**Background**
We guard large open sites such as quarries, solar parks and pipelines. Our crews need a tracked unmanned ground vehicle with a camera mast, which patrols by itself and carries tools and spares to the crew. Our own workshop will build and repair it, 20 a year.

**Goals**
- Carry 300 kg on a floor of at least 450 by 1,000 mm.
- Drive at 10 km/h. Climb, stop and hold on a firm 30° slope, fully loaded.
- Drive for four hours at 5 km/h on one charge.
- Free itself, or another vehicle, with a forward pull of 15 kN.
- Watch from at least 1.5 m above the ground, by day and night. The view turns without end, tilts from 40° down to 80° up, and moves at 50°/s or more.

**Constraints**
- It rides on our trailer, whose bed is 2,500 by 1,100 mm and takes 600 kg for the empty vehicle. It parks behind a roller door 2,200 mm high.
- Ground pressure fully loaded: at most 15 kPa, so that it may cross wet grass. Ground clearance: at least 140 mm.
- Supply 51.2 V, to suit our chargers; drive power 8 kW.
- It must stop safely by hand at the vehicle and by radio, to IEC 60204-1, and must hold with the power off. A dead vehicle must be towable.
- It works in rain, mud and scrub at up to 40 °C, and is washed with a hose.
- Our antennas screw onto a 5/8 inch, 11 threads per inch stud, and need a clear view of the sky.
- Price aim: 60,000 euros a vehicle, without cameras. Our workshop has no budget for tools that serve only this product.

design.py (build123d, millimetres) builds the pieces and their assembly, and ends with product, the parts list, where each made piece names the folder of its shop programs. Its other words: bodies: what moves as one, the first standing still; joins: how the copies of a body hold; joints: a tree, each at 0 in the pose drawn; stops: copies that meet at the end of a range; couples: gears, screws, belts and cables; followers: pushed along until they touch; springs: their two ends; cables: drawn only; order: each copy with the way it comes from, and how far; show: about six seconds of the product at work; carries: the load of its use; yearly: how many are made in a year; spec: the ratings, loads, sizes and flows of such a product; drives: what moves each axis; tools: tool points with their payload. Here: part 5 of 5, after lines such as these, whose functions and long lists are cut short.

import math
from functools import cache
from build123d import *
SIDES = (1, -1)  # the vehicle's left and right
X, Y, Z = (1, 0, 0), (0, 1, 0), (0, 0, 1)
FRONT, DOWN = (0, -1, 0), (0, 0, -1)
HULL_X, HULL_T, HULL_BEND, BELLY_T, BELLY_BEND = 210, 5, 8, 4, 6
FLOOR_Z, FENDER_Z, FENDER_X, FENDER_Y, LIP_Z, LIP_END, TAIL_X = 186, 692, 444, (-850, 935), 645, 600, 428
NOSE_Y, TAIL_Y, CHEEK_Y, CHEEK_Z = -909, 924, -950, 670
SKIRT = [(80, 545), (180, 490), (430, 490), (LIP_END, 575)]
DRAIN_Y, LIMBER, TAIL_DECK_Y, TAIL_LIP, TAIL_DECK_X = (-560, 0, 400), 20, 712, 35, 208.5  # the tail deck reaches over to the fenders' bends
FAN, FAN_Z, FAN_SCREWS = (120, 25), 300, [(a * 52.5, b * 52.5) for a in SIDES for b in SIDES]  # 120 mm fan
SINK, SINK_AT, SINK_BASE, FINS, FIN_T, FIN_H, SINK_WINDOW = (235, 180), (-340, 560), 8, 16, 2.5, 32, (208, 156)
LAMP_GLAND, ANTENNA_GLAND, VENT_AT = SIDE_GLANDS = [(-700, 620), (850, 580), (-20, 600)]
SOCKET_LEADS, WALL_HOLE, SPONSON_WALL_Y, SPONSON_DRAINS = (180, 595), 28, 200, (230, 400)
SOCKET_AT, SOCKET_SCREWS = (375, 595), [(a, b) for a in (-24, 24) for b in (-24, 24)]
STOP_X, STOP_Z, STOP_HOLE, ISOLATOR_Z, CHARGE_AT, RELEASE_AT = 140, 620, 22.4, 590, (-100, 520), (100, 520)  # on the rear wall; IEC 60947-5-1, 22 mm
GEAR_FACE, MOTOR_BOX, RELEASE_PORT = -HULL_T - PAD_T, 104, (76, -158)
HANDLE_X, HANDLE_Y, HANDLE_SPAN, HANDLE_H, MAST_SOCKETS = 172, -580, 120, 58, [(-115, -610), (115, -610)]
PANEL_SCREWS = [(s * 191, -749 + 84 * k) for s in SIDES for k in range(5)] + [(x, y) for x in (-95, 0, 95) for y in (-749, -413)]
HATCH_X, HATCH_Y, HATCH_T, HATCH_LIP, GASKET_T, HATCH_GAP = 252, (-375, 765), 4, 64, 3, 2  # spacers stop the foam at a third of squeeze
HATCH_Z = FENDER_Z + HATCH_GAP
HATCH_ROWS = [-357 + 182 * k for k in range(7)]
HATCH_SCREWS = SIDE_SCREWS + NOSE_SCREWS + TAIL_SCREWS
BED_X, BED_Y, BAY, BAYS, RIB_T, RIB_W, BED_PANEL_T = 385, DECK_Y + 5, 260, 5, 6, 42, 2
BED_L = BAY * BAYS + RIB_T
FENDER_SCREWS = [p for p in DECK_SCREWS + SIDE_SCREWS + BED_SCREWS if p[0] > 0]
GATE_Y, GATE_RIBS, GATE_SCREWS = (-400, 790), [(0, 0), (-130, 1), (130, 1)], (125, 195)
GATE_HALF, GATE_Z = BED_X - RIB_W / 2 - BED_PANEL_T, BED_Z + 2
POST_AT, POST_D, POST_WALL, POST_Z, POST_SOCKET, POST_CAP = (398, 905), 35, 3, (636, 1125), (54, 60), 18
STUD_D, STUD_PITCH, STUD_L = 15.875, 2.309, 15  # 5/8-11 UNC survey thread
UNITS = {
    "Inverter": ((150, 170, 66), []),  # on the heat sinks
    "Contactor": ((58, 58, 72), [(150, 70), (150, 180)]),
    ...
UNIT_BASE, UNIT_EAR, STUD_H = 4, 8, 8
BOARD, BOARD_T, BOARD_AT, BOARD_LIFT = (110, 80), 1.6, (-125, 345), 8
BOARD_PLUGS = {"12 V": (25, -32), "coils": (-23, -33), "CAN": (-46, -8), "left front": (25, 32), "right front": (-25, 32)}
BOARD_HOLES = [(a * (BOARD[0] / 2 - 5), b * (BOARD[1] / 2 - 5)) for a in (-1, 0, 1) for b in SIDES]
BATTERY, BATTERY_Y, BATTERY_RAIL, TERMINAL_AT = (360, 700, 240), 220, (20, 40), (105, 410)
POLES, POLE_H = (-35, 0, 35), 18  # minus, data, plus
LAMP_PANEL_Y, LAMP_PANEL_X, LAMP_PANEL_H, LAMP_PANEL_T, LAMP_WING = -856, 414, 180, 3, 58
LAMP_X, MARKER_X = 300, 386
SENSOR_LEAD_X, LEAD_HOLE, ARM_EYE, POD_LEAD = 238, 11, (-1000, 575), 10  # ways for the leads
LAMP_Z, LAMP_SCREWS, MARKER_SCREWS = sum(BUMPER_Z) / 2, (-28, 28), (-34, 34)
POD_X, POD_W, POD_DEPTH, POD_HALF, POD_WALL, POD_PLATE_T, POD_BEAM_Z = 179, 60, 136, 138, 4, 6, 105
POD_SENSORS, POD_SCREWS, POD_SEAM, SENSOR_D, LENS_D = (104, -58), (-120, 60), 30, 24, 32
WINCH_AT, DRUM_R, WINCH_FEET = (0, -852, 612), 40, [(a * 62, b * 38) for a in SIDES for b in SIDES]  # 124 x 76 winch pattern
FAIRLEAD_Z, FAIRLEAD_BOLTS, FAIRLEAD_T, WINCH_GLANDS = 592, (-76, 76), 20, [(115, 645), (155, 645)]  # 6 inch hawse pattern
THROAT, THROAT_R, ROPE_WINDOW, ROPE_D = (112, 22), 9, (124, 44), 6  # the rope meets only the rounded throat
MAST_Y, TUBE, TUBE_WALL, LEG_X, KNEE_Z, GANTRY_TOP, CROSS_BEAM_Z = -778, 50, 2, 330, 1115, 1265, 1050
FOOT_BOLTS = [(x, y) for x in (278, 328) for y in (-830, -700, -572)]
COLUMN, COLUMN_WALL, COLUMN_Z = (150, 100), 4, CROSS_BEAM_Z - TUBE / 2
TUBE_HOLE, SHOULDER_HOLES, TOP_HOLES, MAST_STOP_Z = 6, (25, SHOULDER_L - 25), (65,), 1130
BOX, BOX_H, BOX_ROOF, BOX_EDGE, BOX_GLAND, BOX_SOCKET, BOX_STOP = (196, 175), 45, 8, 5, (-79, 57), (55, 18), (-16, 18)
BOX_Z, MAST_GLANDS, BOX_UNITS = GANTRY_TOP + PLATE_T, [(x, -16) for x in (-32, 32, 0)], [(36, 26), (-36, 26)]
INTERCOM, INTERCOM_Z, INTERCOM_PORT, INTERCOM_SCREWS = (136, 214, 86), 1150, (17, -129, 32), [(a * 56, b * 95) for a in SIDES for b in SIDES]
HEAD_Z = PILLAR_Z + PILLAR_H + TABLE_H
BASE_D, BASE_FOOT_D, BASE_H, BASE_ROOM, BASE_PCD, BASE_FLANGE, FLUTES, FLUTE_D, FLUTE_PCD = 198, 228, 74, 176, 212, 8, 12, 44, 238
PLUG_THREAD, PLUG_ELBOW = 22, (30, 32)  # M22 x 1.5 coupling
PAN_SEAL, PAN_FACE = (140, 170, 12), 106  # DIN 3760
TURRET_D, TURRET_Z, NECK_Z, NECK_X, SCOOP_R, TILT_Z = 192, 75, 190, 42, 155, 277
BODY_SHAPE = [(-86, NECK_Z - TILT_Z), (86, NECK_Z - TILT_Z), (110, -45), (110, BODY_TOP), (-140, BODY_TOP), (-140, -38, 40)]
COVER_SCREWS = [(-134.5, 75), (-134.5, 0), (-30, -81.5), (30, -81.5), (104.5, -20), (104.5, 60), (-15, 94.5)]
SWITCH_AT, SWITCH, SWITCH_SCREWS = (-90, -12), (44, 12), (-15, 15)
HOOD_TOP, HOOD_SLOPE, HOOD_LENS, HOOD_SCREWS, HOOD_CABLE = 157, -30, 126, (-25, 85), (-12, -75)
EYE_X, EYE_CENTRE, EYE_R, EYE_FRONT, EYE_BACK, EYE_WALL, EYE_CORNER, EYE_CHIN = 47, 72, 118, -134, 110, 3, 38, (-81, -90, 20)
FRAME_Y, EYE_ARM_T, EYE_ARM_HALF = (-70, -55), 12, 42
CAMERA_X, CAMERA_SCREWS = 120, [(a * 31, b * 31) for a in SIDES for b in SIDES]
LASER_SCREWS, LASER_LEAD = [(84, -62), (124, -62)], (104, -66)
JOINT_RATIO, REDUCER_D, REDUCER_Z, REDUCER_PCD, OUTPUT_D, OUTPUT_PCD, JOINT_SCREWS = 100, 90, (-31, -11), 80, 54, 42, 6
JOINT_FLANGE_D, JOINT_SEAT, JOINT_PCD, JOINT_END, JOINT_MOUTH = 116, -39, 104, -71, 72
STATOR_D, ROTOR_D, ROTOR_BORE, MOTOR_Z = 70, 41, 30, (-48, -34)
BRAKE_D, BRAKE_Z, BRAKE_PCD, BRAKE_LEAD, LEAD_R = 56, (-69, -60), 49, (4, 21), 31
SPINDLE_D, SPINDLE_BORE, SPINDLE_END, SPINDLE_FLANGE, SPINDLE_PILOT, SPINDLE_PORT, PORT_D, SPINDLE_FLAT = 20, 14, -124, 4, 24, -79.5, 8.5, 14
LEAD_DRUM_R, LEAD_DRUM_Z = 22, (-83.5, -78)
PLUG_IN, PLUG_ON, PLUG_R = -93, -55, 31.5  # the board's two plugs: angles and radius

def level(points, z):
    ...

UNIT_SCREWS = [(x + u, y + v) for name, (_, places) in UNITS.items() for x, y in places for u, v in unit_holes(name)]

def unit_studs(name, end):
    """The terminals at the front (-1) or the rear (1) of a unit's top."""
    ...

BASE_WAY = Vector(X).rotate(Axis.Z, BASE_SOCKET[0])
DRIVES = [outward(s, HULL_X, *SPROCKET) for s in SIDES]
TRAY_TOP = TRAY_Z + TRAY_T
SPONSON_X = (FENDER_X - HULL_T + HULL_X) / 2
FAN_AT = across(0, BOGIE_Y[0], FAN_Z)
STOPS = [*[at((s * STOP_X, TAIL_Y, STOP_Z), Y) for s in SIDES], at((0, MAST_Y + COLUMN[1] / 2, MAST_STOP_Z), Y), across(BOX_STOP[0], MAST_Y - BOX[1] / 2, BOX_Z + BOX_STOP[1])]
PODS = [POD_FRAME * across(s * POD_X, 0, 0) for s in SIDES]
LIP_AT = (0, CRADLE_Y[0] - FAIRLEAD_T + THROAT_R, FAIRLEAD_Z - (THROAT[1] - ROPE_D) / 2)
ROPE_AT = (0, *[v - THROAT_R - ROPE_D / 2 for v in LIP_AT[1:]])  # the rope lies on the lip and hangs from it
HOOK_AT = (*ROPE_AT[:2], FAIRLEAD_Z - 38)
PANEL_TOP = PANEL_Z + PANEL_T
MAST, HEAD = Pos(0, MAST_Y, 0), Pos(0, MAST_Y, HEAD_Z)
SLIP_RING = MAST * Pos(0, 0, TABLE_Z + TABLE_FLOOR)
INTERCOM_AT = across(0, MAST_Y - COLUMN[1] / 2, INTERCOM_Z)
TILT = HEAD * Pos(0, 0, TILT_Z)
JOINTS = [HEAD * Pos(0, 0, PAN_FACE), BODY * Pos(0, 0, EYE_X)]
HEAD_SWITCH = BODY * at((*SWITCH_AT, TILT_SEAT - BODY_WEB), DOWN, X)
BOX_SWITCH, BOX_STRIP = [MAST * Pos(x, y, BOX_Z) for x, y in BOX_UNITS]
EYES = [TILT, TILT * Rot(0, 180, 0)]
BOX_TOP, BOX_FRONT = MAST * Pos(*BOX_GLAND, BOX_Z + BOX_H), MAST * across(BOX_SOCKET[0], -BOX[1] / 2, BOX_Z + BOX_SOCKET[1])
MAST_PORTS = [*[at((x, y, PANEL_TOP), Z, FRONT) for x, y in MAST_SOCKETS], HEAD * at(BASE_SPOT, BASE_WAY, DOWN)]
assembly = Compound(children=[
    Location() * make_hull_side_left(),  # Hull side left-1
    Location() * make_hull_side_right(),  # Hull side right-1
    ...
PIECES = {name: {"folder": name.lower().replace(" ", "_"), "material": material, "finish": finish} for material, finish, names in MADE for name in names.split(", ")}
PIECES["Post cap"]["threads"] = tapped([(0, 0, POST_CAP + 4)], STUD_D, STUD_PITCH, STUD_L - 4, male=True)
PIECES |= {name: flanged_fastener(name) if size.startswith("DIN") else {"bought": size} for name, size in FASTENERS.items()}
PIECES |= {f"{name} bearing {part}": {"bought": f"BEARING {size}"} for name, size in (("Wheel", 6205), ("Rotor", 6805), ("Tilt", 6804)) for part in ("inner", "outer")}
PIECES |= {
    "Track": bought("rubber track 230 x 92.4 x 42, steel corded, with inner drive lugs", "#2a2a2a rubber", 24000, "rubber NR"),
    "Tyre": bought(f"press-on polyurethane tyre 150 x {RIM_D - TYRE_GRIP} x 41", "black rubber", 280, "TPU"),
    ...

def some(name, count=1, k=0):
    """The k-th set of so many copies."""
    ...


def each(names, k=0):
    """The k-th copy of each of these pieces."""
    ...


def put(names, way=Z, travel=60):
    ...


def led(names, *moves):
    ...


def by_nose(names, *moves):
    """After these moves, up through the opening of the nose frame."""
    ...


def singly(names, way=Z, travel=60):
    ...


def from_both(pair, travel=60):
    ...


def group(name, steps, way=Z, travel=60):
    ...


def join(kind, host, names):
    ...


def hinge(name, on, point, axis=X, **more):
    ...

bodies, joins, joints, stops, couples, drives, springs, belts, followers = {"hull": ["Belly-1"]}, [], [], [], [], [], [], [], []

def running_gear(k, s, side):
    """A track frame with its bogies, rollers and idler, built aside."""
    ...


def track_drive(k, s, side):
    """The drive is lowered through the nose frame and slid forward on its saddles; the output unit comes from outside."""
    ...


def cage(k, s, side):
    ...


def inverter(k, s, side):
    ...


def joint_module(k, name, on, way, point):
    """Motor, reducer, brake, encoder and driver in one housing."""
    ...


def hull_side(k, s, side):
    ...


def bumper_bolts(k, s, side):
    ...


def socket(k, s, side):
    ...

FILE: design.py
def bed_side(k, s, side):
    foot, end, panel, ledge = each("Bed foot, Bed end, Bed panel, Bed ledge", k)
    ribs, tubes = some("Bed rib", BAYS, k), some("Bed tube", 2, k)
    for host in (foot, *tubes):
        join("weld", host, [end, *ribs])
    join("weld", panel, [*ribs, ledge])
    for i, tube in enumerate(tubes):
        join("press", tube, [f"Tube plug-{first + 2 * k + i}" for first in (1, 5)])
    join("press", end, some("Bed nut", 2, k))
    return [*group(f"{side} bed side", [put([foot]), put([end, *ribs]), put(tubes, Y, BED_L + 20), put([panel], (-s, 0, 0), 100), put([ledge]), put(some("Bed nut", 2, k), Y, 20)], Z, 100), led(some("Bed screw", BAYS, k), (0, 0, 30), (-70 * s, 0, 0)),
            put(each("Lashing eye", k), FRONT, 30), put(some("Lashing screw", 2, k), FRONT, 20)]


def gate(k, end):
    ends, tubes = some("Gate end", 2, k), some("Gate tube", 2, k)
    ribs = [f"Bed rib-{2 * BAYS + i + 1}" for i, (_, which) in enumerate(GATE_RIBS) if which == k]
    for tube in tubes:
        join("weld", tube, ends + ribs)
    steps = [put(tubes[:1]), put(ribs, X, 2 * GATE_HALF), put(tubes[1:], X, 2 * GATE_HALF + 20), *from_both(ends[::-1])]
    for j, s in enumerate(SIDES):
        nuts = some("Bed nut", 2, 2 + 2 * k + j)
        join("press", ends[j], nuts)
        steps.append(put(nuts, (-s, 0, 0), 20))
    return [*group(f"{end} gate", steps, Z, 300),
            *[put(some("Gate screw", 2, 2 * j + k), (s, 0, 0), 30) for j, s in enumerate(SIDES)]]


def antenna(k, s, side):
    post, cap, dome_copy = each("Antenna post, Post cap, Antenna", k)
    join("weld", post, [cap])
    return [*group(f"{side} antenna", singly([post, cap, dome_copy]), Z, 80), put(each("Star knob", k), (s, 0, 0), 30)]


def sensor_pod(k, frame_of, camera, laser, shell, panes):
    frame, dome_copy = each("Eye frame, Eye dome", k)
    screws = {kind: some(kind, count, k) for kind, count in (("Frame screw", 3), ("Camera screw", 4), ("Laser screw", 2), ("Shell screw", 4), ("Dome screw", 3), ("Rim screw", 1))}
    bodies["tilt"] += [frame_of, frame, dome_copy, camera, laser, shell, *panes, *sum(screws.values(), [])]
    join("glue", shell, panes)
    return [put([frame], FRONT, 100), put(screws["Frame screw"], FRONT, 40), put([camera], Y, 150), put(screws["Camera screw"], Y, 30), put([laser], FRONT), put(screws["Laser screw"], Y, 30),
            put([shell], FRONT, 100), put(screws["Shell screw"], Y, 30), put(panes, FRONT, 20), put([dome_copy], Y, 200), put(screws["Dome screw"], Y, 120), put(screws["Rim screw"], (SIDES[k], 0, 0), 20)]


def both(build):
    return [step for k, (s, side) in enumerate(zip(SIDES, ("left", "right"))) for step in build(k, s, side)]


def sideways(name, count, sign=1, travel=40):
    return [put(some(name, count, k), (sign * s, 0, 0), travel) for k, s in enumerate(SIDES)]


POD_WAY = tuple(PODS[0].z_axis.direction)
POD_BACK = tuple(-v for v in POD_WAY)
join("weld", "Belly-1", ["Winch cradle-1", *some("Bulkhead", 2), *some("Battery rail", 2), *some("Floor beam", 2), *some("Drive saddle", 4)])
TAIL_NUTS, REAR_NUTS, NOSE_NUTS = some("Fender nut", 2, len(FENDER_SCREWS) + 2), some("Hull nut", 20)[8:], some("Nose nut", len(PANEL_SCREWS))
HATCH_BEAMS, HATCH_SPACERS = some("Hatch beam", len(HATCH_ROWS) - 2), some("Hatch spacer", len(HATCH_SCREWS))
join("weld", "Winch cradle-1", ["Nose frame-1", *some("Winch rib", 2)])
join("weld", "Floor beam-1", ["Fan bracket-1"])
join("weld", "Hatch-1", HATCH_BEAMS)
join("glue", "Hatch-1", ["Hatch gasket-1"])
join("press", "Hatch gasket-1", HATCH_SPACERS)
join("weld", "Nose frame-1", ["Cross member-1"])
join("press", "Nose frame-1", NOSE_NUTS)
join("press", "Belly-1", REAR_NUTS + TAIL_NUTS)
for i in range(2):
    join("press", f"Bulkhead-{i + 1}", some("Hull nut", 2, 10 + i))
    arm, panel, lower, leg, shoulder, top, beam = each("Bumper arm, Lamp panel, Lower tube, Gantry leg, Gantry shoulder, Gantry top, Gantry beam", i)
    join("weld", arm, ["Bumper tube-1", "Pod beam-1", panel, lower, f"Pod plate-{i + 1}"])
    join("weld", panel, ["Bumper tube-1", lower])
    join("press", panel, each("Grommet", i))
    join("press", f"Pod plate-{i + 1}", each("Grommet", 2 + i))
    join("press", arm, each("Grommet", 4 + i))
    join("weld", "Pod beam-1", each("Pod plate", i))
    join("press", f"Buffer pod-{i + 1}", some("Pod insert", 2, i))
    join("glue", f"Buffer pod-{i + 1}", some("Range sensor", 2, i))
    join("weld", leg, [shoulder, beam, *each("Gantry foot, Gusset", i)])
    join("weld", f"Gantry foot-{i + 1}", each("Gusset", i))
    join("weld", top, [shoulder, "Gantry column-1"])
    join("weld", "Gantry column-1", [beam])
join("weld", "Gantry column-1", ["Gantry plate-1"])
join("press", "Turret-1", ["Pan seal-1", *some("Dowel", 2)])
join("press", "Centre body-1", some("Dowel", 2, 1))
join("press", "Driven arm-1", ["Stop pin-1"])
join("press", "Drive sleeve-1", ["Slip ring rotor-1", "Spindle-1"])
join("press", "Bearing cover-1", ["Tilt bearing outer-1", "Tilt seal-2"])

join("press", "Spindle-2", each("Tilt seal, Lead bush"))
join("glue", "Spindle-2", each("Tilt bearing inner, Lead drum"))  # the bearing slides on by hand, over retaining compound
join("clamp", "Spindle-2", ["Eye hub-1"])
join("glue", "Hood-1", ["Overview camera-1"])

order = [
    put(["Belly-1"]), put(REAR_NUTS, FRONT, 20), put(TAIL_NUTS, DOWN, 20), put([*some("Battery rail", 2), *some("Floor beam", 2), *some("Drive saddle", 4)], Z, 520), put(["Fan bracket-1", "Winch cradle-1"], Z, 520),
    put([*some("Bulkhead", 2), *some("Winch rib", 2)], Z, 520), put(some("Hull nut", 4, 5), DOWN, 20),
    *both(hull_side), put(["Guard tube-1"], Y), put(["Cross member-1"]), *group("nose frame", [put(["Nose frame-1"]), put(NOSE_NUTS, DOWN, 20)]), by_nose(some("Gland", 2, 2), (0, 60, 0)),
    put(some("Drain plug", len(DRAIN_Y)), DOWN, 20), *sideways("Corner plate", 1), *sideways("Corner screw", 2),
    *group("bumper", [put(["Pod beam-1"]), *sideways("Bumper arm", 1), put(some("Pod plate", 2), POD_WAY), put(["Bumper tube-1"]), put(some("Lamp panel", 2), Y), put(some("Lower tube", 2), DOWN)], FRONT, 200),
    *both(bumper_bolts), put(some("Grommet", 2), FRONT, 20), put(some("Grommet", 2, 1), POD_BACK, 20), put(["Grommet-5"], X, 20), put(["Grommet-6"], (-1, 0, 0), 20), put([*some("Lamp", 2), *some("Lamp lens", 8)], FRONT, 160), put(some("Marker lamp", 2), FRONT, 160), put(some("Lamp screw", 8), Y, 30),
    put(["Fairlead-1"], FRONT, 25), put(some("Fairlead bolt", 2), FRONT, 35), put(some("Fairlead nut", 2), Y, 20),
    *group("winch unit", [put(["Winch plate-1"]), put(each("Winch, Winch drum, Winch plug")), put(some("Winch bolt", 4), DOWN, 35)], Z, 200), put(some("Winch plate screw", 4), Z, 200), put(each("Hook, Pull strap"), DOWN, 220),
    *[step for i in range(2) for step in group(f"pod {i + 1}", [put(each("Buffer pod", i)), put(some("Pod insert", 2, i), POD_BACK, 20), put(some("Range sensor", 2, i), POD_WAY, 50)], POD_WAY)],
    put(some("Pod screw", 4), POD_BACK, 45), by_nose(["Fan-1"]), by_nose(some("Fan screw", 4), (0, -50, 0)),
    *both(track_drive), led(["Drive strut-1"], (0, 40, 0), (0, 0, 324), (0, 380, 0), (0, 0, 320)), *sideways("Strut bolt", 1), *both(cage), *both(running_gear),
    *[{"put": [name], "in_place": "wound"} for name in some("Track", 2)],  # the tracks are endless, and are levered on with the tension nut drawn up and the sprocket off
    *both(inverter), put(["Battery-1"], Z, 520), put(some("Battery screw", 4), Z, 30),
    *group("tray", [put(["Tray-1"]), put([name for kind, (_, places) in UNITS.items() for name in some(kind, len(places))]), put(some("Unit screw", len(UNIT_SCREWS)), Z, 20),
                    put(some("Board spacer", len(BOARD_HOLES))), put(["Vehicle board-1"]), put(some("Board screw", len(BOARD_HOLES)), Z, 20)], Z, 260), put(some("Tray screw", 4), Z, 20),
    put(some("Flange gasket", 5)[2:], Y), put([*each("Isolator, Release handle, Charging socket"), *some("Stop button", 2)], Y), put(some("Isolator screw", 8) + some("Socket screw", 4, 2), Y, 20), led(some("Stop nut", 2), (0, -280, 0), (0, 0, 340)), *both(socket),
    put(["Nose gasket-1"]), *group("nose cover", [put(["Nose plate-1"]), put([*some("Handle", 2), *some("Mast socket", 2)]), put(some("Handle screw", 4), DOWN, 20)]), put(some("Nose screw", len(PANEL_SCREWS)), Z, 20),
    put(["Front deck-1"], Z, 80), put(some("Deck screw", 4), Z, 30),
    *both(bed_side), put(some("Tube plug", 4), FRONT, 20), put(some("Tube plug", 4, 1), Y, 20), *gate(0, "front"), *gate(1, "rear"), *both(antenna),
    *group("hatch", [put(["Hatch-1"]), put(HATCH_BEAMS, DOWN), put(["Hatch gasket-1"], DOWN), put(HATCH_SPACERS, DOWN, 20)], Z, 340), put(some("Hatch screw", len(HATCH_SCREWS)), Z, 20),
    *group("gantry", [put(["Gantry column-1"]), *sideways("Gantry beam", 1), *sideways("Gantry top", 1), put(some("Gantry shoulder", 2), FRONT), put(some("Gantry leg", 2), FRONT), put(some("Gantry foot", 2), DOWN), *sideways("Gusset", 1), put(["Gantry plate-1"]),
                      put(["Stop button-3"], Y), led(["Stop nut-3"], (0, -48, 0), (0, 0, -140))]),
    put(some("Gantry bolt", 2 * len(FOOT_BOLTS)), Z, 45), put([*some("Mast plug", 2), *some("Gland", 11)[8:], "Head switch-2", "Terminal strip-1"], Z, 40), put(some("Switch screw", 6)[2:], Z, 30),
    *group("pedestal", [put(["Junction box-1"]), put(["Gland-7"], Z, 30), put(["Gland-8"], FRONT, 30), put(["Stop button-4"], FRONT), led(["Stop nut-4"], (0, 48, 0), (0, 0, -80)), put(["Pedestal foot-1"]), put([*some("Pillar", 4), "Pedestal sleeve-1"]), put(some("Pillar bolt", 4), DOWN, 80)]), put(some("Box screw", 4), Z, 70),
    *group("table", [put(["Pedestal table-1"]), put(each("Slip ring, Slip ring rotor"), Z, 80), put(some("Slip ring screw", 3), Z, 40), put(["Drive sleeve-1"], Z, 30)]), put(some("Table screw", 4)),
    put(["Intercom-1"], FRONT), put(some("Intercom screw", 4), FRONT, 100),
    *group("pan base", [put(["Head base-1"]), put(["Mast socket-3"], BASE_WAY, 30), *joint_module(0, "pan", "hull", Z, (0, MAST_Y, HEAD_Z + PAN_FACE))]),  # its board is plugged from below before it is set down
    put(some("Base screw", FLUTES // 2), Z, 100), put(["Mast plug-3"], BASE_WAY, 30),
    *group("turret", [put(["Turret-1"]), put(["Pan seal-1"], DOWN), put(some("Dowel", 2), Z, 20)]), put(some("Output screw", JOINT_SCREWS), Z, 100),
    put(["Centre body-1"]), put(some("Neck screw", 4), Z, 220), put(["Head switch-1", *some("Dowel", 2, 1)], (-1, 0, 0)), put(some("Switch screw", 2), (-1, 0, 0), 40), put(["Rim screw-3"], FRONT, 20),
    *joint_module(1, "tilt", "pan", X, (0, MAST_Y, HEAD_Z + TILT_Z)),
    led(["Lead bush-1"], (0, 8, 0), (-30, 0, 0)), put(["Lead drum-1"], (-1, 0, 0)), put(["Drive cover-1"], X), put(some("Cover screw", len(COVER_SCREWS)), X, 20), put(["Tilt seal-1"], X, 20),
    *group("bearing cover", [put(["Bearing cover-1"]), put(each("Tilt bearing inner, Tilt bearing outer"), X, 20), put(["Tilt seal-2"], (-1, 0, 0), 20)], (-1, 0, 0)), put(some("Cover screw", len(COVER_SCREWS), 1), (-1, 0, 0), 20),
    put(["Hood-1"]), put(some("Hood screw", 2), Z, 70), put(["Overview camera-1"], FRONT),
    *group("driven arm", [put(["Driven arm-1"]), put(["Stop pin-1"], (-1, 0, 0), 20)], X), put(some("Output screw", JOINT_SCREWS, 1), X, 40),
    *group("far arm", [put(["Far arm-1"]), put(["Eye hub-1"], (-1, 0, 0)), put(some("Eye hub screw", 4), (-1, 0, 0), 30)], (-1, 0, 0)), put(["Clamp screw-1"], Z, 30), put(["Set screw-1"], Y, 20),
    *sensor_pod(0, "Driven arm-1", "Day camera-1", "Illuminator-1", "Day shell-1", ["Day window-1", *some("Small window", 2)]),
    *sensor_pod(1, "Far arm-1", "Thermal camera-1", "Rangefinder-1", "Thermal shell-1", ["Thermal window-1", "Laser window-1"]),
]

bodies["pan"] += [*each("Slip ring rotor, Drive sleeve, Head switch, Turret, Pan seal, Centre body, Drive cover, Bearing cover, Tilt bearing outer, Hood, Overview camera"), "Tilt seal-2", "Rim screw-3",
                  *some("Neck screw", 4), *some("Dowel", 4), *some("Switch screw", 2), *some("Cover screw", 2 * len(COVER_SCREWS)), *some("Hood screw", 2)]
bodies["tilt"] += [*each("Tilt bearing inner, Tilt seal, Lead bush, Lead drum, Stop pin, Eye hub, Clamp screw, Set screw"), *some("Eye hub screw", 4)]
bodies["winch"] = ["Winch drum-1"]
bodies["hook"] = each("Hook, Pull strap")
hinge("winch", "hull", WINCH_AT)
joints.append({"name": "hook", "type": "cord", "on": "hull", "moves": "hook", "at": list(ROPE_AT), "axis": list(DOWN), "range": [0, 460]})
couples.append({"follows": "hook", "drive": "winch", "ratio": math.radians(DRUM_R), "drum": "Winch drum-1"})
drives.append({"joint": "winch", "by": ["Winch-1", "Winch drum-1"], "rated": 400, "peak": 600, "speed": 100, "brake": True})
couples += [{"follows": name, "drive": f"{name.split()[0]} sprocket", "between": [copy, f"Toothed wheel-{2 * k + 1}"], "belt": f"Track-{k + 1}"} for name, copy, k in belts]


# Supply rails; every minus returns to the battery through the minus bar, and the hull carries no current
#   51.2 V, 200 A, 400 A peak: battery > main fuse 250 A > isolator > contactor 2 > contactor 1 > both inverters (35 mm2, silicone)
#   51.2 V, 60 A: contactor 1 > winch fuse > winch contactor > winch (10 mm2)
#   51.2 V, 60 A: contactor 1 > sockets' fuse > socket relay 1 > both payload sockets (10 mm2 all the way); the vehicle board closes the relay once the inverters report a charged link
#   51.2 V, 50 A: keyed charging socket > socket relay 2 > charging fuse 60 A > main fuse > battery (10 mm2); only the charger's pilot pins feed that relay's coil, so the open socket is dead
#   24 V, 16 A, always on: isolator > converters' fuse 30 A > converter 24 V > fan, safety relay, and up the mast to both head switches, cameras, lasers and intercom
#   24 V, 10 A, stopped: the safety relay's delayed contacts > contactor 2's coil, precharge unit, traction brakes, and up the mast to both joint boards
#   12 V, 16 A: the same fuse > converter 12 V > computer, radio, network switch, vehicle board (logic, lamps, coils, range sensors)
# Drives and inputs
#   start: the safety relay closes contactor 2; the precharge unit, which bridges only contactor 1, charges the inverters and then closes contactor 1
#   traction motors: one inverter each, 200 A peak, three phase leads; its brake output, fed from the safety relay, and its encoder input have a lead each
#   pan and tilt motors, 8 A peak, 4 A from the supply: the three-phase bridge of the joint board, which also switches the brake and reads the Hall sensors and the ring magnet
#   winch: the reversing contactor, whose coils the vehicle board switches; its load brake is mechanical
#   lamps and range sensors: outputs and inputs of the vehicle board, through one trunk a side; battery, inverters and computer are on its CAN bus
#   Ethernet: network switch > head switch 2 in the junction box > intercom, and > slip ring > head switch 1 > three cameras; each laser hangs on its camera's serial port
#   CAN in the head: the gateway of head switch 2 serves the pan board, wired before the slip ring, that of head switch 1 the tilt board, wired behind it
#   antennas: a triple coaxial lead each, which forks to the computer's GNSS input, the radio and the safety relay's stop receiver
#   four stop buttons and the radio stop: both channels of the safety relay (IEC 60204-1, category 1). At once it tells computer and inverters, which brake at 0.3 g, in 1.0 s from full speed;
#     after 1.5 s it cuts the inverters' gate drive and the stopped rail: both contactors and the precharge path open, and all brakes close by their springs
cables = []
PLUS, MINUS, PHASE, CORD, DATA = "red rubber", "black rubber", "orange rubber", "black rubber", "grey rubber"


def cable(d, finish, points, body="hull"):
    """A lead through these corners, each rounded to a little over three diameters."""
    points = [Vector(p) for p in points]
    ways = [(b - a).normalized() for a, b in zip(points, points[1:])]
    through = [(points[0], ways[0])]
    for corner, before, after in zip(points[1:], ways, ways[1:]):
        short = 3.3 * d * math.tan(math.radians(before.get_angle(after)) / 2)
        through += [(corner - before * short, before), (corner + after * short, after)]
    cables.append({"d": d, "finish": finish, "through": [[body, list(point), list(way)] for point, way in (*through, (points[-1], ways[-1]))]})


def stud(name, end, i, k=0):
    (_, _, height), places = UNITS[name]
    u, v = unit_studs(name, end)[i]
    return places[k][0] + u, places[k][1] + v, TRAY_TOP + height + STUD_H


def raised(point, z):
    return [point, (*point[:2], z)]


def jumper(d, finish, a, b, z, *via):
    """Up from one terminal, along at that height, and down to the other."""
    cable(d, finish, [*raised(a, z), *level(via, z), *raised(b, z)[::-1]])


def plug(name):
    u, v = BOARD_PLUGS[name]
    return BOARD_AT[0] + u, BOARD_AT[1] + v, TRAY_TOP + BOARD_LIFT + BOARD_T


def wall_stud(s, end, row, x=None):
    """A terminal of the inverter on side s, counted upward; with x, the point in line with it."""
    u, v = unit_studs("Inverter", end)[row]
    return s * (HULL_X - UNITS["Inverter"][0][2] - STUD_H if x is None else x), SINK_AT[0] + v, SINK_AT[1] + u


def to_inverter(d, finish, way, s, row, x):
    """Comes from the rear, x from the middle, to a terminal of the rear row."""
    turn = wall_stud(s, 1, row, x)
    cable(d, finish, [*way, (turn[0], turn[1] + 70, turn[2]), turn, wall_stud(s, 1, row)])


def inside(place, *points):
    return [(place * Pos(*point)).position for point in points]


def by_board(radius, angle, z=JOINT_END - BOARD_T - 3):
    return radius * math.cos(math.radians(angle)), radius * math.sin(math.radians(angle)), z


cable(ROPE_D, "grey rubber", [(0, WINCH_AT[1] - 6, WINCH_AT[2] - DRUM_R - ROPE_D / 2), (0, LIP_AT[1] + 3, LIP_AT[2]), LIP_AT])  # the rope, HMPE, 35 kN
cables[-1]["through"] += [["hull", list(ROPE_AT), list(DOWN)], ["hook", list(HOOK_AT), list(DOWN)]]

BATTERY_MINUS, BATTERY_DATA, BATTERY_PLUS = [(TERMINAL_AT[0] + u, TERMINAL_AT[1], FLOOR_Z + BELLY_T + BATTERY_RAIL[1] + BATTERY[2] + POLE_H) for u in POLES]
ISOLATED, SWITCHED, LINK = stud("Contactor", 1, 1, 1), stud("Contactor", 1, 1), stud("Contactor", -1, 1)  # before, between and behind the contactors
REAR_Y = TAIL_Y - 40
jumper(11, PLUS, BATTERY_PLUS, stud("Fuse", 1, 0), 575)
for u, terminal in ((-12, stud("Fuse", -1, 1)), (12, ISOLATED)):
    cable(11, PLUS, [*raised(terminal, 616 + u), (160 + u, 380, 616 + u), (160 + u, 690, 616 + u), (u, 790, ISOLATOR_Z), (u, REAR_Y, ISOLATOR_Z)])
jumper(11, PLUS, stud("Contactor", -1, 1, 1), SWITCHED, 610)
to_inverter(11, PLUS, [*raised(LINK, 614), (95, -110, 614)], 1, 6, 95)
jumper(11, MINUS, BATTERY_MINUS, stud("Minus bar", 1, 1), 612, (55, 190))
to_inverter(11, MINUS, raised(stud("Minus bar", -1, 0), 578), -1, 4, 95)
for d, finish, row in ((11, PLUS, 5), (11, MINUS, 3), (4, DATA, 1)):
    cable(d, finish, [wall_stud(s, 1, row) for s in SIDES])
jumper(3, PLUS, SWITCHED, stud("Precharge unit", -1, 1), 576)
jumper(3, PLUS, stud("Precharge unit", -1, 0), LINK, 581)
jumper(4, CORD, stud("Precharge unit", 1, 1), stud("Contactor", 1, 0), 581)

jumper(8, PLUS, LINK, stud("Fuse", -1, 1, 1), 612, (125, 90))
jumper(8, PLUS, stud("Fuse", 1, 1, 1), stud("Winch contactor", 1, 2), 566, (112, 240))
jumper(8, MINUS, stud("Winch contactor", 1, 0), stud("Minus bar", -1, 1), 570)
for i, (x, z) in enumerate(WINCH_GLANDS):
    start = stud("Winch contactor", -1, 2 * i)
    cable(8, (MINUS, PLUS)[i], [*raised(start, z), (start[0], -640 + 170 * i, z), (x, -705 + 170 * i, z), (x, WINCH_AT[1] + 37, z)])
jumper(8, PLUS, stud("Fuse", -1, 1), stud("Fuse", -1, 1, 2), 556, (110, 248))
jumper(8, PLUS, stud("Fuse", 1, 0, 2), stud("Socket relay", -1, 1, 1), 562)
for d, finish, terminal, z, u in ((8, PLUS, stud("Socket relay", 1, 1, 1), 592, 12), (8, MINUS, stud("Minus bar", 1, 0), 624, -12), (4, CORD, stud("Socket relay", 1, 0, 1), 580, 0)):
    cable(d, finish, [*raised(terminal, z), (u - 8, 500, z), (u - 8, 600, z), (CHARGE_AT[0] + u, 790, CHARGE_AT[1]), (CHARGE_AT[0] + u, REAR_Y, CHARGE_AT[1])])
jumper(8, PLUS, LINK, stud("Fuse", 1, 1, 4), 594)
jumper(8, PLUS, stud("Fuse", -1, 0, 4), stud("Socket relay", -1, 1), 560)
for s in SIDES:
    for finish, terminal, v, x in ((PLUS, stud("Socket relay", 1, 1), 4.3, 109), (MINUS, stud("Minus bar", 1, 1), -4.3, 21)):
        y, z = SOCKET_LEADS
        cable(8, finish, [*raised(terminal, z + v), (x + s * abs(v), y - 50, z + v), (x + s * abs(v), y, z + v), (s * SPONSON_X, y, z + v), (s * SPONSON_X, SKIRT[0][0] + 46, SOCKET_AT[1] + v)])

jumper(5, PLUS, ISOLATED, stud("Fuse", 1, 1, 3), 582)
for name, z in (("Converter 24 V", 568), ("Converter 12 V", 552)):
    jumper(4, PLUS, stud("Fuse", -1, 0, 3), stud(name, 1, 2), z)
    jumper(4, MINUS, stud("Minus bar", 1, 0), stud(name, 1, 0), z + 6)
cable(3, CORD, [*raised(stud("Converter 24 V", -1, 0), 550), (-20, -215, 550), (-20, -250, 490), (-20, -250, 400), *inside(FAN_AT, (-20, 100, 13), (-20, FAN[0] / 2, 13))])
for source, i, load, z in (("Converter 24 V", 2, stud("Safety relay", -1, 0), 608), ("Converter 12 V", 0, plug("12 V"), 580),
                           ("Converter 12 V", 0, stud("Computer", -1, 4), 614), ("Converter 12 V", 1, stud("Radio", -1, 0), 632), ("Converter 12 V", 2, stud("Network switch", -1, 0), 638)):
    jumper(5, CORD, stud(source, -1, i), load, z)
for load, z in ((stud("Contactor", -1, 0, 1), 620), (stud("Precharge unit", 1, 0), 600)):
    jumper(4, CORD, stud("Safety relay", -1, 3), load, z)
jumper(4, DATA, stud("Safety relay", 1, 1), stud("Computer", -1, 6), 598)
for k, s in enumerate(SIDES):
    to_inverter(5, CORD, [*raised(stud("Safety relay", -1, 2), 607), (s * 8 - 20, 120, 607), (s * 8 - 20, -60, 607)], s, 0, 55)  # stop signal, gate drive and brake supply
    cable(5, CORD, [*raised(stud("Safety relay", 1, 3 - k), 604), (s * 70, 560, 604), (s * 110, 700, 642), (s * STOP_X, 810, STOP_Z), (s * STOP_X, TAIL_Y - 50, STOP_Z)])
jumper(4, CORD, plug("coils"), stud("Winch contactor", 1, 1), 556, (-75, 228), (45, 228))
jumper(4, CORD, plug("coils"), stud("Socket relay", 1, 0), 546, (-187, 240), (-187, 10))
jumper(4, DATA, plug("CAN"), stud("Computer", -1, 1), 575)
jumper(4, DATA, stud("Computer", -1, 5), BATTERY_DATA, 570)
to_inverter(4, DATA, [*raised(plug("CAN"), 540), (-193, 270, 540), (-193, -60, 540)], -1, 2, 115)
jumper(5, DATA, stud("Computer", 1, 5), stud("Network switch", 1, 1), 568, (30, 565))
jumper(5, DATA, stud("Radio", 1, 2), stud("Network switch", 1, 0), 550)

for k, s in enumerate(SIDES):
    ports = [(9, PHASE, MOTOR_BOX, -104 - 12 * i) for i in range(3)] + [(5, DATA, 64, -173), (5, DATA, 30, -186)]  # three phases, brake, encoder
    for row, (d, finish, radius, z) in enumerate(ports):
        port, = inside(DRIVES[k], (radius, 0, GEAR_FACE + z))
        cable(d, finish, [wall_stud(s, -1, row), wall_stud(s, -1, row, abs(port.X)), (port.X, -620, port.Z), port])
    port, = inside(DRIVES[k], (RELEASE_PORT[0], 0, GEAR_FACE + RELEASE_PORT[1]))
    cable(6, CORD, [port, (port.X, -650, port.Z), (port.X, -480, 646), (port.X, 600, 646), (RELEASE_AT[0] + 8 * s, 800, RELEASE_AT[1]), (RELEASE_AT[0] + 8 * s, REAR_Y, RELEASE_AT[1])])  # Bowden cable of the brake's hand release
    y, z = LAMP_GLAND
    splice = (s * 275, y - 45, z)  # moulded onto the trunk, which alone passes the gland
    cable(8, CORD, [*raised(plug("left front" if s > 0 else "right front"), 626 - 4 * s), (s * 22 - 2, 0, 628), (s * 22 - 2, y, z), (s * 275, y, z), splice])
    for lead in (LAMP_X, MARKER_X, SENSOR_LEAD_X):
        way = [splice, (s * 275, y - 60, z), (s * lead, y - 115, LAMP_Z)]
        if lead != SENSOR_LEAD_X:
            cable(4, CORD, [*way, (s * lead, LAMP_PANEL_Y, LAMP_Z)])
            continue
        behind, fork = inside(PODS[k], (0, POD_LEAD, -32), (0, POD_LEAD, 40))
        cable(4, CORD, [*way, (s * lead, LAMP_PANEL_Y - 100, LAMP_Z), (s * lead, *ARM_EYE), (s * POD_X, *ARM_EYE), behind, fork])
        for v in POD_SENSORS:
            cable(2.5, CORD, [fork, *inside(PODS[k], (0, POD_LEAD, 55), (0, v, 80), (0, v, POD_DEPTH - 36))])
    (y, z), post = ANTENNA_GLAND, (s * POST_AT[0], POST_AT[1])
    fork = (s * 135, y - 130, z)
    cable(6, CORD, [fork, (fork[0], y, z), (s * 300, y, z), (*post, z), (*post, POST_Z[1] + POST_CAP + STUD_L + 3)])
    for receiver, height in ((stud("Computer", 1, 2 + s), z + 22), (stud("Radio", 1, 1 - k), z - 20), (stud("Safety relay", 1, 0), z + 32)):
        cable(3, CORD, [fork, (fork[0], fork[1] - 15, z), (fork[0] - 40 * s, fork[1] - 60, height), *raised(receiver, height)[::-1]])

MAST_BACK, PEELED_Z, ROOF_Z = MAST_Y + TUBE / 2 + 8, BOX_Z + 20, BOX_Z + 33.5
for port, (x, y), (u, v), s, start in zip(MAST_PORTS, MAST_SOCKETS, MAST_GLANDS, (-1, 1), (stud("Safety relay", -1, 1), stud("Network switch", -1, 2))):
    cable(8, CORD, [*raised(start, 636), (s * 108, 60, 636), (s * 108, -440, 630), (x, y + 60, 620), (x, y, 620), (x, y, PANEL_TOP - 8)])  # the first: the stopped rail and the mast's two stop buttons
    mouth, ahead = inside(port, (PLUG_ELBOW[0], 0, PLUG_ELBOW[1]), (PLUG_ELBOW[0] + 50, 0, PLUG_ELBOW[1]))
    cable(8, CORD, [mouth, ahead, (s * 240, MAST_BACK, ahead.Z), (s * (LEG_X - 8), MAST_BACK, 790), (s * (LEG_X - 8), MAST_BACK, COLUMN_Z - 12), (s * 120, MAST_BACK, COLUMN_Z - 12), (u, MAST_Y + v, COLUMN_Z - 12), (u, MAST_Y + v, PEELED_Z)])
x, y = MAST_SOCKETS[0]
cable(6, CORD, [*raised(stud("Converter 24 V", -1, 1), 630), (x - 6, -100, 630), (x - 6, y + 60, 628), (x - 6, y, 628), (x - 6, y, PANEL_TOP - 8)])
(u, v), y = MAST_GLANDS[2], MAST_Y + 13
cable(6, CORD, [(u, y, MAST_STOP_Z + 11), (u, y, MAST_STOP_Z + 40), (u, MAST_Y + v, GANTRY_TOP - 30), (u, MAST_Y + v, PEELED_Z)])
for (u, v), target, w in zip(MAST_GLANDS, (BOX_STRIP, BOX_SWITCH, BOX_STRIP), (-6, 0, 6)):
    jumper(4, CORD, (u, MAST_Y + v, PEELED_Z), tuple(inside(target, (w, 0, SWITCH[1]))[0]), ROOF_Z)
cable(3, CORD, inside(BOX_STRIP, (12, 0, 6)) + inside(BOX_SWITCH, (-SWITCH[0] / 2, 0, 6)))
cable(3, CORD, inside(STOPS[-1], (0, 0, -50), (0, 0, -85.5)) + inside(BOX_STRIP, (30, -10, 7), (12, -10, 7)))  # the front stop button, in series with the column's
cable(4, CORD, inside(BOX_STRIP, (-12, 0, 6)) + inside(BOX_TOP, (0, -31, 6 - BOX_H), (0, 0, 6 - BOX_H), (0, 0, -24)))  # both 24 V rails
cable(4, DATA, inside(BOX_SWITCH, (-14, SWITCH[0] / 2, 6), (-14, 38, 6)) + inside(BOX_TOP, (0, 4, 6 - BOX_H), (0, 4, -24)))  # Ethernet, and CAN for the pan board
cable(4, DATA, inside(BOX_SWITCH, (19, -SWITCH[0] / 2, 6), (19, -45, 6)) + inside(BOX_FRONT, (0, 0, -42), (0, 0, -26)))
cable(13, CORD, inside(BOX_TOP, (0, 0, -24), (0, 0, 52)) + inside(MAST_PORTS[2], (PLUG_ELBOW[0] + 45, 0, PLUG_ELBOW[1]), (PLUG_ELBOW[0], 0, PLUG_ELBOW[1])))
cable(10, CORD, [*inside(BOX_FRONT, (0, 0, -26), (0, 0, 68)), (135, -895, 1245), (212, -835, 1103), (261, -830, 998), (345, -830, 935), (300, -830, 880), (203, -830, 937), (17, -860, 925), *inside(INTERCOM_AT, INTERCOM_PORT)])
cable(5, CORD, inside(MAST_PORTS[2], (-3, 0, -8), (-3, 0, -38)) + inside(JOINTS[0], *[by_board(60, a) for a in (200, 235)], by_board(70, PLUG_IN), by_board(PLUG_R + 9, PLUG_IN)))  # stopped rail and CAN
for finish, y, way in ((CORD, -3, inside(JOINTS[0], by_board(PLUG_R + 9, PLUG_ON), by_board(66, PLUG_ON), by_board(62, -100, -88))),  # the stopped rail goes on
                       (DATA, 3, inside(MAST_PORTS[2], (3, 0, -8), (3, 0, -30), (31, 0, -30)))):  # Ethernet and the rail that is always on pass the board by
    cable(4, finish, [*way, *inside(JOINTS[0], (-40, y, -92)), *inside(SLIP_RING, (-40, y, -62), (0, y, -62), (0, y, -42))])
cable(5, CORD, [*inside(SLIP_RING, (0, 0, 15)), *inside(HEAD, (0, 0, PAN_FACE + 30), (-17, 0, NECK_Z - 14), (-17, 0, NECK_Z + 16)), *inside(JOINTS[1], by_board(54, PLUG_IN), by_board(PLUG_R + 9, PLUG_IN))], "pan")
cable(3, DATA, inside(SLIP_RING, (0, -4, 15)) + inside(HEAD, (0, -4, PAN_FACE + 30), (-17, -4, NECK_Z - 14), (-17, -4, NECK_Z + 22)) + inside(HEAD_SWITCH, (0, 44, 6), (0, SWITCH[0] / 2, 6)), "pan")
cable(3, CORD, inside(TILT, (HOOD_CABLE[0], BODY_SHAPE[4][0] + 47, HOOD_LENS), (*HOOD_CABLE, HOOD_LENS), (*HOOD_CABLE, SWITCH_AT[1] + SWITCH[0] / 2)), "pan")
cable(4, DATA, inside(HEAD_SWITCH, (0, -SWITCH[0] / 2, 6), (0, -56, 6)) + inside(TILT, (-29, -40, 62), (-29, 62, 62), (-29, 62, -52)) + inside(JOINTS[1], by_board(60, PLUG_ON), by_board(PLUG_R + 9, PLUG_ON)), "pan")  # CAN for the tilt board
for joint, on in zip(JOINTS, ("hull", "pan")):
    cable(3.5, PHASE, inside(joint, (-LEAD_R, 0, MOTOR_Z[0]), (-LEAD_R, 0, JOINT_END - BOARD_T)), on)
    cable(2.5, DATA, inside(joint, (0, LEAD_R, MOTOR_Z[0]), (0, LEAD_R, JOINT_END - BOARD_T)), on)
    cable(1.5, PLUS, inside(joint, (*BRAKE_LEAD, BRAKE_Z[0]), (*BRAKE_LEAD, JOINT_END - BOARD_T)), on)
for eye, s in zip(EYES, SIDES):
    (y, z), r, x = SWITCH_AT, LEAD_DRUM_R + 3.2 - 1.6 * s, EYE_X + SPINDLE_PORT - 1
    bight = [(-8, y + SWITCH[0] / 2, z + 2 * s), (-8, -52, z + 2 * s), (x, -52, z + 2 * s), (x, -100 + 2 * s, z + 2 * s), (x, -100 + 2 * s, r), (x, -6, r)]  # it gives and takes the 60 mm that the drum winds
    cable(3, CORD, inside(TILT, *bight), "pan")
    cos, sin = math.cos(math.radians(50)), math.sin(math.radians(50))
    wound = [((x, r * cos, r * sin), (0, sin, -cos)), ((x + 1, 9, 1.6 * s), FRONT), ((x + 1 + 9 * s, 0, 1.6 * s), (s, 0, 0)), ((s * (CAMERA_X - 26), 0, 1.6 * s), (s, 0, 0))]
    cables[-1]["through"] += [["tilt", list(inside(TILT, point)[0]), list(way)] for point, way in wound]
    cable(3, CORD, inside(eye, (LASER_LEAD[0], -20, -26), (LASER_LEAD[0], -20, LASER_LEAD[1]), (LASER_LEAD[0], FRAME_Y[0], LASER_LEAD[1])), "tilt")
product = {
    "name": "Tracked UGV with camera mast",
    "yearly": 20,
    "pieces": PIECES,
    "bodies": bodies,
    "joins": joins,
    "joints": joints,
    "stops": stops,
    "couples": couples,
    "springs": springs,
    "drives": drives,
    "cables": cables,
    "order": order,
    "followers": followers,
    "tools": [{"on": "Hatch-1", "at": [0, 200, HATCH_Z + HATCH_T], "payload_kg": 300}],
    "carries": [{"on": ["Hatch-1"], "newtons": 3000}],
    "show": [
        {"move": {"left sprocket": 360, "right sprocket": 360}, "seconds": 2, "steady": True},
        {"move": {"left sprocket": 540, "right sprocket": 180, "pan": 120, "tilt": -50}, "seconds": 1.5},
        {"move": {"pan": -90, "tilt": 30}, "seconds": 2},
        {"move": {"pan": 0, "tilt": 0, "winch": 360}, "seconds": 1.5},
    ],
    "spec": {"grams": 450000, "volts": 51.2, "watts": 8000, "loads": [{"on": "Winch-1", "newtons": 15000, "way": list(FRONT)}]},
}
